**Background**

A joinery wants a table set for people who serve tea and coffee at home: six wooden coasters with a wooden holder that stands on the table. It must protect the table from hot vessels and show the maker's joinery. The joinery expects to make 500 sets a year. It has sawing, planing, turning, routing, bending, veneering, laser cutting, gluing and finishing to hand, and buys in timber, sheet material, metal fittings, plastics and textiles.

**Goals**

- Each coaster takes any cup, glass or small pot with a foot 50 to 85 mm across, the whole foot within its outline.
- The vessel's foot stands at least 7 mm above the table.
- Water must not stand under the foot: at least 30 percent of the coaster's face is open.
- The openings form a geometric pattern that radiates from the middle, with crisp inner corners. A pot's small foot, 12 mm across, must not drop into one.
- Coasters come out one at a time, held by two opposite edges, with at least 60 mm free for the fingers on each.
- A coaster put back is guided for at least the last 15 mm, also when it is the sixth.

**Constraints**

- A coaster bears a full teapot of 20 N, with tea at 95 °C.
- Whatever keeps the coasters in place bears an occasional sideways push of 20 N at its top while the base is held.
- The full set fits, standing as it is used, in a gift carton 130 x 130 x 90 mm high inside.
- It is used indoors and wiped with a damp cloth. The wood's moisture moves between 6 and 10 percent over the year. Coasters must lift out freely in every season, with no more than 2 mm of total sideways play.

---

**Flat or on edge**

The carton settles how the coasters are stored. An 85 mm foot needs a coaster of at least 85 mm, and on edge over even a 4 mm floor that stands 89 mm high, with 1 mm left in the carton and no margin round the foot. So they lie flat in a stack. I make them 100 mm square, which leaves 7.5 mm round the largest foot, and 8.5 mm deep, which clears the 7 mm asked for. Six make 51 mm.

**A face that is more than a third air**

A solid slab cannot drain. An open pattern routed from one board can, but a 3 mm cutter leaves a 1.5 mm radius in every inner corner, and in a 45 degree corner that fills the last 2.4 mm of the point. Some ribs would also run across the grain and snap easily. A laser cuts a sharper corner but chars the edge and leaves the same short grain. So I build the pattern from separate strips, each with its grain along its length.

A half-lapped square grid would pass on support: five 3 mm strips each way leave 11 mm gaps. It needs 25 crossings, though, and does not radiate. I start instead from the middle. Two diagonals and four cross arms divide the frame into eight right-angled triangles. Alone they are too open, since each triangle takes a 21 mm circle. So two thin leaf strips run from each triangle's sharp corners to the point equally far from its sides, and a short key strip comes to meet them from the square corner. That makes 24 openings, and the largest takes an 8.7 mm circle. Of the frame's 82 x 82 = 6,724 mm² opening the strips cover about 3,020, so 3,700 of the coaster's 10,000 mm² is open, or 37 percent.

**Strips that lock each other**

Four mitred rails, 9 mm wide, form the frame. An 85 mm foot then just reaches the rails over the 82 mm opening. The frame alone could rack at its mitres. The diagonals have right-angled points that seat in its inner corners, 116 mm apart, and triangulate it. They cross in a half-lap 4.25 mm deep, so one shape serves for both, the second turned over.

A leaf strip has a 45 degree wedge at one end and a blunt, off-centre point at the other. Two of these blunt ends touch by their small facets, and their large facets form a square vee. The key, 16.1 mm long, goes in last between the vee and the square corner. It pushes both leaves into their corners, and the frame takes the thrust. Every strip is then stopped at both ends in the plane of the coaster. Only friction and glue stop it sliding up or down.

Diagonals, arms and keys are 3.7 mm thick and the leaves 3 mm, so the main lines read heavier. The price is a second thickness of strip stock.

All strips are as deep as the rails, so a pot's weight goes straight through them to the table. If the whole 20 N came down on a 3 x 3 mm spot of one leaf, that would be 20 / 9 = 2.2 MPa, against about 7 MPa for walnut across the grain. I use walnut throughout, with water-resistant PVA and oil.

**Four corners instead of four walls**

A box would hold the stack, but two opposite sides need a 60 mm gap right down to the lowest coaster. The other two could be whole walls, but the open sides would still need stops at their corners. Stops at the four corners do the whole job with one shape, so I use only those: four L-shaped posts on a square base. With 17.5 mm legs on a 114.2 mm outside width, each side is open for 114.2 - 35 = 79.2 mm.

The posts could stand on a larger base and be screwed from below. But even at the thick corner of the L, a 3 mm screw leaves only about 2.3 mm of wood beside it, in end grain. I glue them round the base's corners from outside instead. The base's faces then locate the posts, and its size sets the pocket.

That size is 101.2 mm, for 0.6 mm of play each side. Walnut moves about 0.26 percent across the grain for each point of moisture, so over four points the base changes by 0.0026 x 4 x 101.2 = 1.05 mm. Made at mid-range, it gives 0.7 to 1.7 mm of total play. With 1 mm each side the coasters would lift more freely, but the damp end would reach 2.5 mm and break the brief. Even 0.7 mm would reach 1.9 mm there and leave next to nothing for errors in sawing.

The base and the coasters' rails are each cut to within 0.1 mm, from wood at 8 percent moisture. If both errors add, the play is 1.2 - 0.53 - 0.2 = 0.47 mm at the dry end and 1.2 + 0.53 + 0.2 = 1.93 mm at the damp end. Posts that lean would change both, so they are glued up round a block.

The posts are 77 mm tall and stand 13 mm above the stack. The sixth coaster lands with its underside at 55.5 mm, so it is guided for about 20 mm.

**The push on a post**

This is the weak place. Each post has two glue faces on the base, about 10 mm wide and 11.6 mm high after the rounded foot and eased edge. One is long grain, the other end grain. A 20 N push acts 70 mm above their middle, or 1.4 Nm. One face alone would see 1,400 / (10 x 11.6² / 6) = 6.2 MPa, which is too much, so the second face must share it in shear. With both working I estimate a peak of 3.7 MPa across the grain in the base, where walnut bears about 4.8: a margin of 1.3, still to be tested.

That is why the base is 13 mm thick; one of 9 mm would more than double the bending stress on a face, by (11.6 / 7.6)² = 2.3. The end grain must also be sized with glue first. Without that I expect the joint to start opening near 10 N. A push on a free set cannot reach such loads: at a nominal 320 g it tips at about 3.1 x 56.1 / 77 = 2.3 N.

**Ninety-six leaves a set**

At 500 sets there are 48,000 leaf strips a year, so no strip is cut singly. Sixteen leaves come from one stick in one router loading, which is one coaster's worth. Keys come eight to a stick, cross arms four and diagonals two, the diagonals notched while the stick is whole. This asks for strips with straight facets cut through the full depth, and for shapes that work either way up. Rails come four to a stick, with the outer edges rounded along the length before the mitres part them.

The posts are square stock, trimmed and rounded on one outer face, then turned over, rebated and rounded again. The rebate runs right through, so its inside corner stays sharp and either end can be the foot. The base is crosscut from a planed board and its edges eased by hand. Only timber, glue and oil are bought.

**Order of assembly**

Glue the four rails square on a flat plate. Put in the lower diagonal, notch up, then the upper one, notch down. Add the cross arms, then the leaves, and push the keys home with glue. A tight key is pared by hand. Sand both faces level once cured. For the holder, size the base's end grain, press on the four posts from outside and pull them up with a band. A waxed block of the base's size, set on it until the glue has cured, keeps the posts upright. Oil holder and coasters separately, then lower the six coasters in.

**Check against the brief**

- Six coasters, feet of 50 to 85 mm: met, at 100 mm square.
- Foot 7 mm above the table: met, 8.5 mm.
- 30 percent open: met, 37 percent. The water runs through to the table, though, and must be wiped up there.
- Radiating pattern, crisp corners: met.
- 12 mm foot: met, the largest opening takes 8.7 mm.
- One at a time, with 60 mm for fingers: met. The coasters lie loose on each other, and all four sides are open for 79 mm.
- 15 mm of guidance: met, about 20 mm for the sixth coaster.
- 20 N teapot: met in strength. Tea at 95 °C may soften the PVA: to be tested. That the table is protected from such a pot isn't shown yet either; its temperature under the coaster has to be measured in the same trial.
- 20 N push: to be tested. It is a limit for an occasional push; 30 N may break a post off, and so may a fall.
- Carton: met, 114.2 x 114.2 x 77 mm.
- Damp cloth: to be tested. The glue is water-resistant and the wood oiled, but the joints need a trial of repeated wetting.
- Free lifting in every season: to be tested. The base leaves 0.7 mm when dry, or about 0.5 mm if both errors in cutting add, less what the posts are out of square.
- Play of 2 mm at most: to be tested. It is 1.2 mm as made and 1.93 mm when the base has swollen and both errors in cutting add. That leaves less than 0.1 mm for posts out of square.

design.py (build123d, millimetres) builds the pieces and their assembly, and ends with product, the parts list, where each made piece names the folder of its shop programs. Its other words: bodies: what moves as one, the first standing still; joins: how the copies of a body hold; joints: a tree, each at 0 in the pose drawn; after: joints that move first; loose: taken away before the rest moves; order: each copy with the way it comes from, and how far; show: about six seconds of the product at work; carries: the load of its use; yearly: how many are made in a year; spec: the ratings, loads, sizes and flows of such a product.

FILE: design.py
"""Six walnut coasters with a hemp-leaf lattice, stacked on a base between four corner posts."""
from math import cos, radians, sin, sqrt, tan

from build123d import *


# Coasters
COASTERS = 6
SIDE = 100
DEPTH = 8.5  # of rails and strips alike
RAIL_W = 9
RIB_T = 3.7  # diagonals, cross arms and key strips
LEAF_T = 3
LAP = DEPTH / 2  # half-lap where the diagonals cross, a push fit
EDGE_R = 1  # on the outer edges of coasters and posts

# Holder
PLAY = 0.6  # between coaster and post, each side
BASE = SIDE + 2 * PLAY  # cut to within 0.1 mm, as SIDE is, at 8 percent moisture
BASE_T = 13  # plain top and underside
BASE_EASE = 0.4  # sanded by hand
POST_H = 77
POST_LEG = 17.5
POST_WALL = 6.5
POST_AT = BASE / 2 + POST_WALL

# Lattice: eight right-angled cells; in each, two leaf strips and a key meet at the incentre.
# The strips' lengths are kept at a push fit by trying one of each stick in a glued frame.
WEDGE = 22.5  # half of a cell's sharp corner
SIN, COS, TAN = sin(radians(WEDGE)), cos(radians(WEDGE)), tan(radians(WEDGE))
HALF = RIB_T / 2
INNER = SIDE / 2 - RAIL_W  # centre to rail
CROTCH = HALF * sqrt(2)  # centre to the corner between the diagonals
INRADIUS = (INNER - HALF - CROTCH) * (1 - 1 / sqrt(2))
INCENTRE = INRADIUS / SIN  # from a sharp corner
SHOULDER = (HALF - LEAF_T / 2 * SIN) / COS  # along a leaf strip, from the incentre to the key's flank
KEY_NOSE = HALF - (LEAF_T / 2 - HALF * SIN) / COS  # the key's point passes the incentre by this much
DIAGONAL_L = 2 * INNER * sqrt(2)
ARM_L = INNER - CROTCH
LEAF_L = INCENTRE - KEY_NOSE * SIN
KEY_L = INRADIUS * sqrt(2) + KEY_NOSE


def make_base():
    """Square solid board, grain along x."""
    with BuildPart() as base:
        with BuildSketch():
            Rectangle(BASE, BASE)
        extrude(amount=BASE_T)
        chamfer(base.edges().filter_by(Plane.XY), BASE_EASE)
    return base.part


def make_post():
    """Rebated stick: both faces of the rebate are glued to a corner of the base, and above it they guide the coasters."""
    with BuildPart() as post:
        with BuildSketch():
            Rectangle(POST_LEG, POST_LEG, align=Align.MIN)
            with Locations((POST_WALL, POST_WALL)):
                Rectangle(POST_LEG, POST_LEG, align=Align.MIN, mode=Mode.SUBTRACT)
        extrude(amount=POST_H)
        inside_corner = post.edges().sort_by_distance((POST_WALL, POST_WALL, POST_H / 2))[0]
        fillet(post.edges() - [inside_corner], EDGE_R)
    return post.part


def make_rail():
    """Frame rail along x, its rounded outer face on y = 0, mitred at both ends."""
    with BuildPart() as rail:
        Box(SIDE, SIDE / 2, DEPTH, align=(Align.CENTER, Align.MIN, Align.CENTER))
        fillet(rail.edges(), EDGE_R)
        with BuildSketch():
            Trapezoid(SIDE, RAIL_W, 45, align=(Align.CENTER, Align.MIN))
        extrude(amount=DEPTH, both=True, mode=Mode.INTERSECT)
    return rail.part


def pointed(length):
    """Outline of a strip with a right-angled point at each end."""
    return [(0, 0), (HALF, -HALF), (length - HALF, -HALF), (length, 0), (length - HALF, HALF), (HALF, HALF)]


def make_diagonal():
    """Braces the frame from corner to corner, lapped with its upturned twin."""
    with BuildPart() as diagonal:
        with BuildSketch():
            Polygon(pointed(DIAGONAL_L), align=None)
        extrude(amount=DEPTH / 2, both=True)
        with Locations((DIAGONAL_L / 2, 0, (DEPTH - LAP) / 2)):
            Box(RIB_T, RIB_T, LAP, mode=Mode.SUBTRACT)
    return diagonal.part


def make_cross_arm():
    """Pointed between the diagonals, square against the rail."""
    with BuildPart() as arm:
        with BuildSketch():
            Polygon((0, 0), (HALF, -HALF), (ARM_L, -HALF), (ARM_L, HALF), (HALF, HALF), align=None)
        extrude(amount=DEPTH / 2, both=True)
    return arm.part


def make_leaf_strip():
    """A wedge for the cell's sharp corner; a small facet for its partner and a large one for the key."""
    flank = LEAF_T / 2
    taper = flank / TAN
    heel = (INCENTRE - flank * TAN, flank)
    point = (LEAF_L, KEY_NOSE * COS)
    shoulder = (INCENTRE - SHOULDER, -flank)
    with BuildPart() as leaf:
        with BuildSketch():
            Polygon((0, 0), (taper, -flank), shoulder, point, heel, (taper, flank), align=None)
        extrude(amount=DEPTH / 2, both=True)
    return leaf.part


def make_key_strip():
    """Locks a pair of leaf strips from the cell's square corner."""
    with BuildPart() as key:
        with BuildSketch():
            Polygon(pointed(KEY_L), align=None)
        extrude(amount=DEPTH / 2, both=True)
    return key.part


# Places in one coaster, about its middle. Every second cell is its neighbour turned over.
OVER = Rot(X=180)
QUARTERS = [Rot(Z=90 * q) for q in range(4)]
CELLS = [quarter * side for quarter in QUARTERS for side in (Location(), OVER)]
INNER_LEAF = Pos(CROTCH + HALF, HALF) * Rot(Z=WEDGE)
OUTER_LEAF = Pos(INNER, INNER - CROTCH) * Rot(Z=-90 - WEDGE) * OVER
PLACES = {
    "Rail": [quarter * Pos(SIDE / 2, 0) * Rot(Z=90) for quarter in QUARTERS],
    "Diagonal": [turn * Pos(-DIAGONAL_L / 2, 0) for turn in (Rot(Z=-45), Rot(Z=45) * OVER)],
    "Cross arm": [quarter * Pos(CROTCH, 0) for quarter in QUARTERS],
    "Leaf strip": [cell * leaf for cell in CELLS for leaf in (INNER_LEAF, OUTER_LEAF)],
    "Key strip": [cell * Pos(INNER, HALF) * Rot(Z=135) for cell in CELLS],
}
LEVELS = range(COASTERS)  # from the bottom


def stacked(name):
    """The places of a piece in all the coasters."""
    return [Pos(Z=BASE_T + (level + 0.5) * DEPTH) * place for level in LEVELS for place in PLACES[name]]


def copies(level):
    """The names of one coaster's rails, diagonals, cross arms, leaf strips and key strips."""
    return [[f"{name}-{level * len(at) + i + 1}" for i in range(len(at))] for name, at in PLACES.items()]


def glue_lines(level):
    rails, diagonals, arms, leaves, keys = copies(level)
    pairs = [diagonals]
    for q, (rail, arm) in enumerate(zip(rails, arms)):
        pairs += [(rail, rails[q - 1]), (arm, rail)]
        pairs += [(piece, diagonal) for piece in (rail, arm) for diagonal in diagonals]
    for cell, (key, inner, outer) in enumerate(zip(keys, leaves[::2], leaves[1::2])):
        q, over = divmod(cell, 2)
        rail, arm, diagonal = rails[q], arms[q], diagonals[(q + over + 1) % 2]
        pairs += [(inner, arm), (inner, diagonal), (outer, rail), (outer, diagonal)]
        pairs += [(key, piece) for piece in (inner, outer, rail, arm)]  # the leaves' heels only butt; the key ties them
    return [[*pair, "glue"] for pair in pairs]


def lowered(name, travel):
    return {"put": [name], "from": [0, 0, 1], "travel": travel}


if __name__ == "__main__":
    base, post, rail, diagonal = make_base(), make_post(), make_rail(), make_diagonal()
    arm, leaf, key = make_cross_arm(), make_leaf_strip(), make_key_strip()
    assembly = Compound(children=[
        Location() * base,  # Base-1
        *[quarter * Pos(-POST_AT, -POST_AT) * post for quarter in QUARTERS],  # Post
        *[place * rail for place in stacked("Rail")],  # Rail
        *[place * diagonal for place in stacked("Diagonal")],  # Diagonal
        *[place * arm for place in stacked("Cross arm")],  # Cross arm
        *[place * leaf for place in stacked("Leaf strip")],  # Leaf strip
        *[place * key for place in stacked("Key strip")],  # Key strip
    ])

POSTS = [f"Post-{q + 1}" for q in range(len(QUARTERS))]
BODIES = {f"coaster {level + 1}": sum(copies(level), []) for level in LEVELS}
LIFTS = [(f"lift {level + 1}", POST_H + level * DEPTH) for level in LEVELS]  # clear of the posts and of each other

product = {
    "name": "Walnut lattice coasters in a corner-post holder",
    "yearly": 500,
    # Holder and coasters are sanded and oiled after gluing; each piece lists the oil as its own step
    "pieces": {name: {"folder": name.lower().replace(" ", "_"), "material": "walnut", "finish": "walnut"}
               for name in ("Base", "Post", *PLACES)},
    "bodies": {"holder": ["Base-1", *POSTS], **BODIES},
    # Water-resistant PVA on bare wood
    "joins": [[name, "Base-1", "glue"] for name in POSTS] + [line for level in LEVELS for line in glue_lines(level)],
    # The coasters only lie on each other, and are taken off from the top.
    # Above the posts they are free in the hand
    "joints": [{"name": name, "type": "slide", "on": "holder", "moves": body, "loose": True,
                "at": [0, 0, BASE_T + level * DEPTH], "axis": [0, 0, 1], "range": [0, lift],
                "after": dict(LIFTS[level + 1:])}
               for level, body, (name, lift) in zip(LEVELS, BODIES, LIFTS)],
    "order": [
        *[{"group": body, "steps": [lowered(name, 2 * DEPTH) for name in names]} for body, names in BODIES.items()],
        {"put": ["Base-1"]},
        *[{"put": [name], "from": [x, y, 0], "travel": POST_LEG}  # a band round all four presses the glue lines shut
          for name, (x, y) in zip(POSTS, [(-1, -1), (1, -1), (1, 1), (-1, 1)])],
        *[lowered(f"@{body}", POST_H) for body in BODIES],
    ],
    "show": [*[{"move": {name: lift}, "seconds": 0.6} for name, lift in reversed(LIFTS)],
             *[{"move": {name: 0}, "seconds": 0.4} for name, _ in LIFTS]],
    "carries": [{"on": sum(copies(COASTERS - 1)[1:], []), "newtons": 20}],  # a full teapot on the lattice
    "spec": {"size": [2 * POST_AT, 2 * POST_AT, POST_H], "grams": 320,
             "loads": [{"on": POSTS[0], "newtons": 20, "way": way, "at": [-BASE / 2, -BASE / 2, POST_H]}
                       for way in ([-1, 0, 0], [0, -1, 0], [-1, -1, 0])]},  # a thumb at the top of a post while the base is held
}
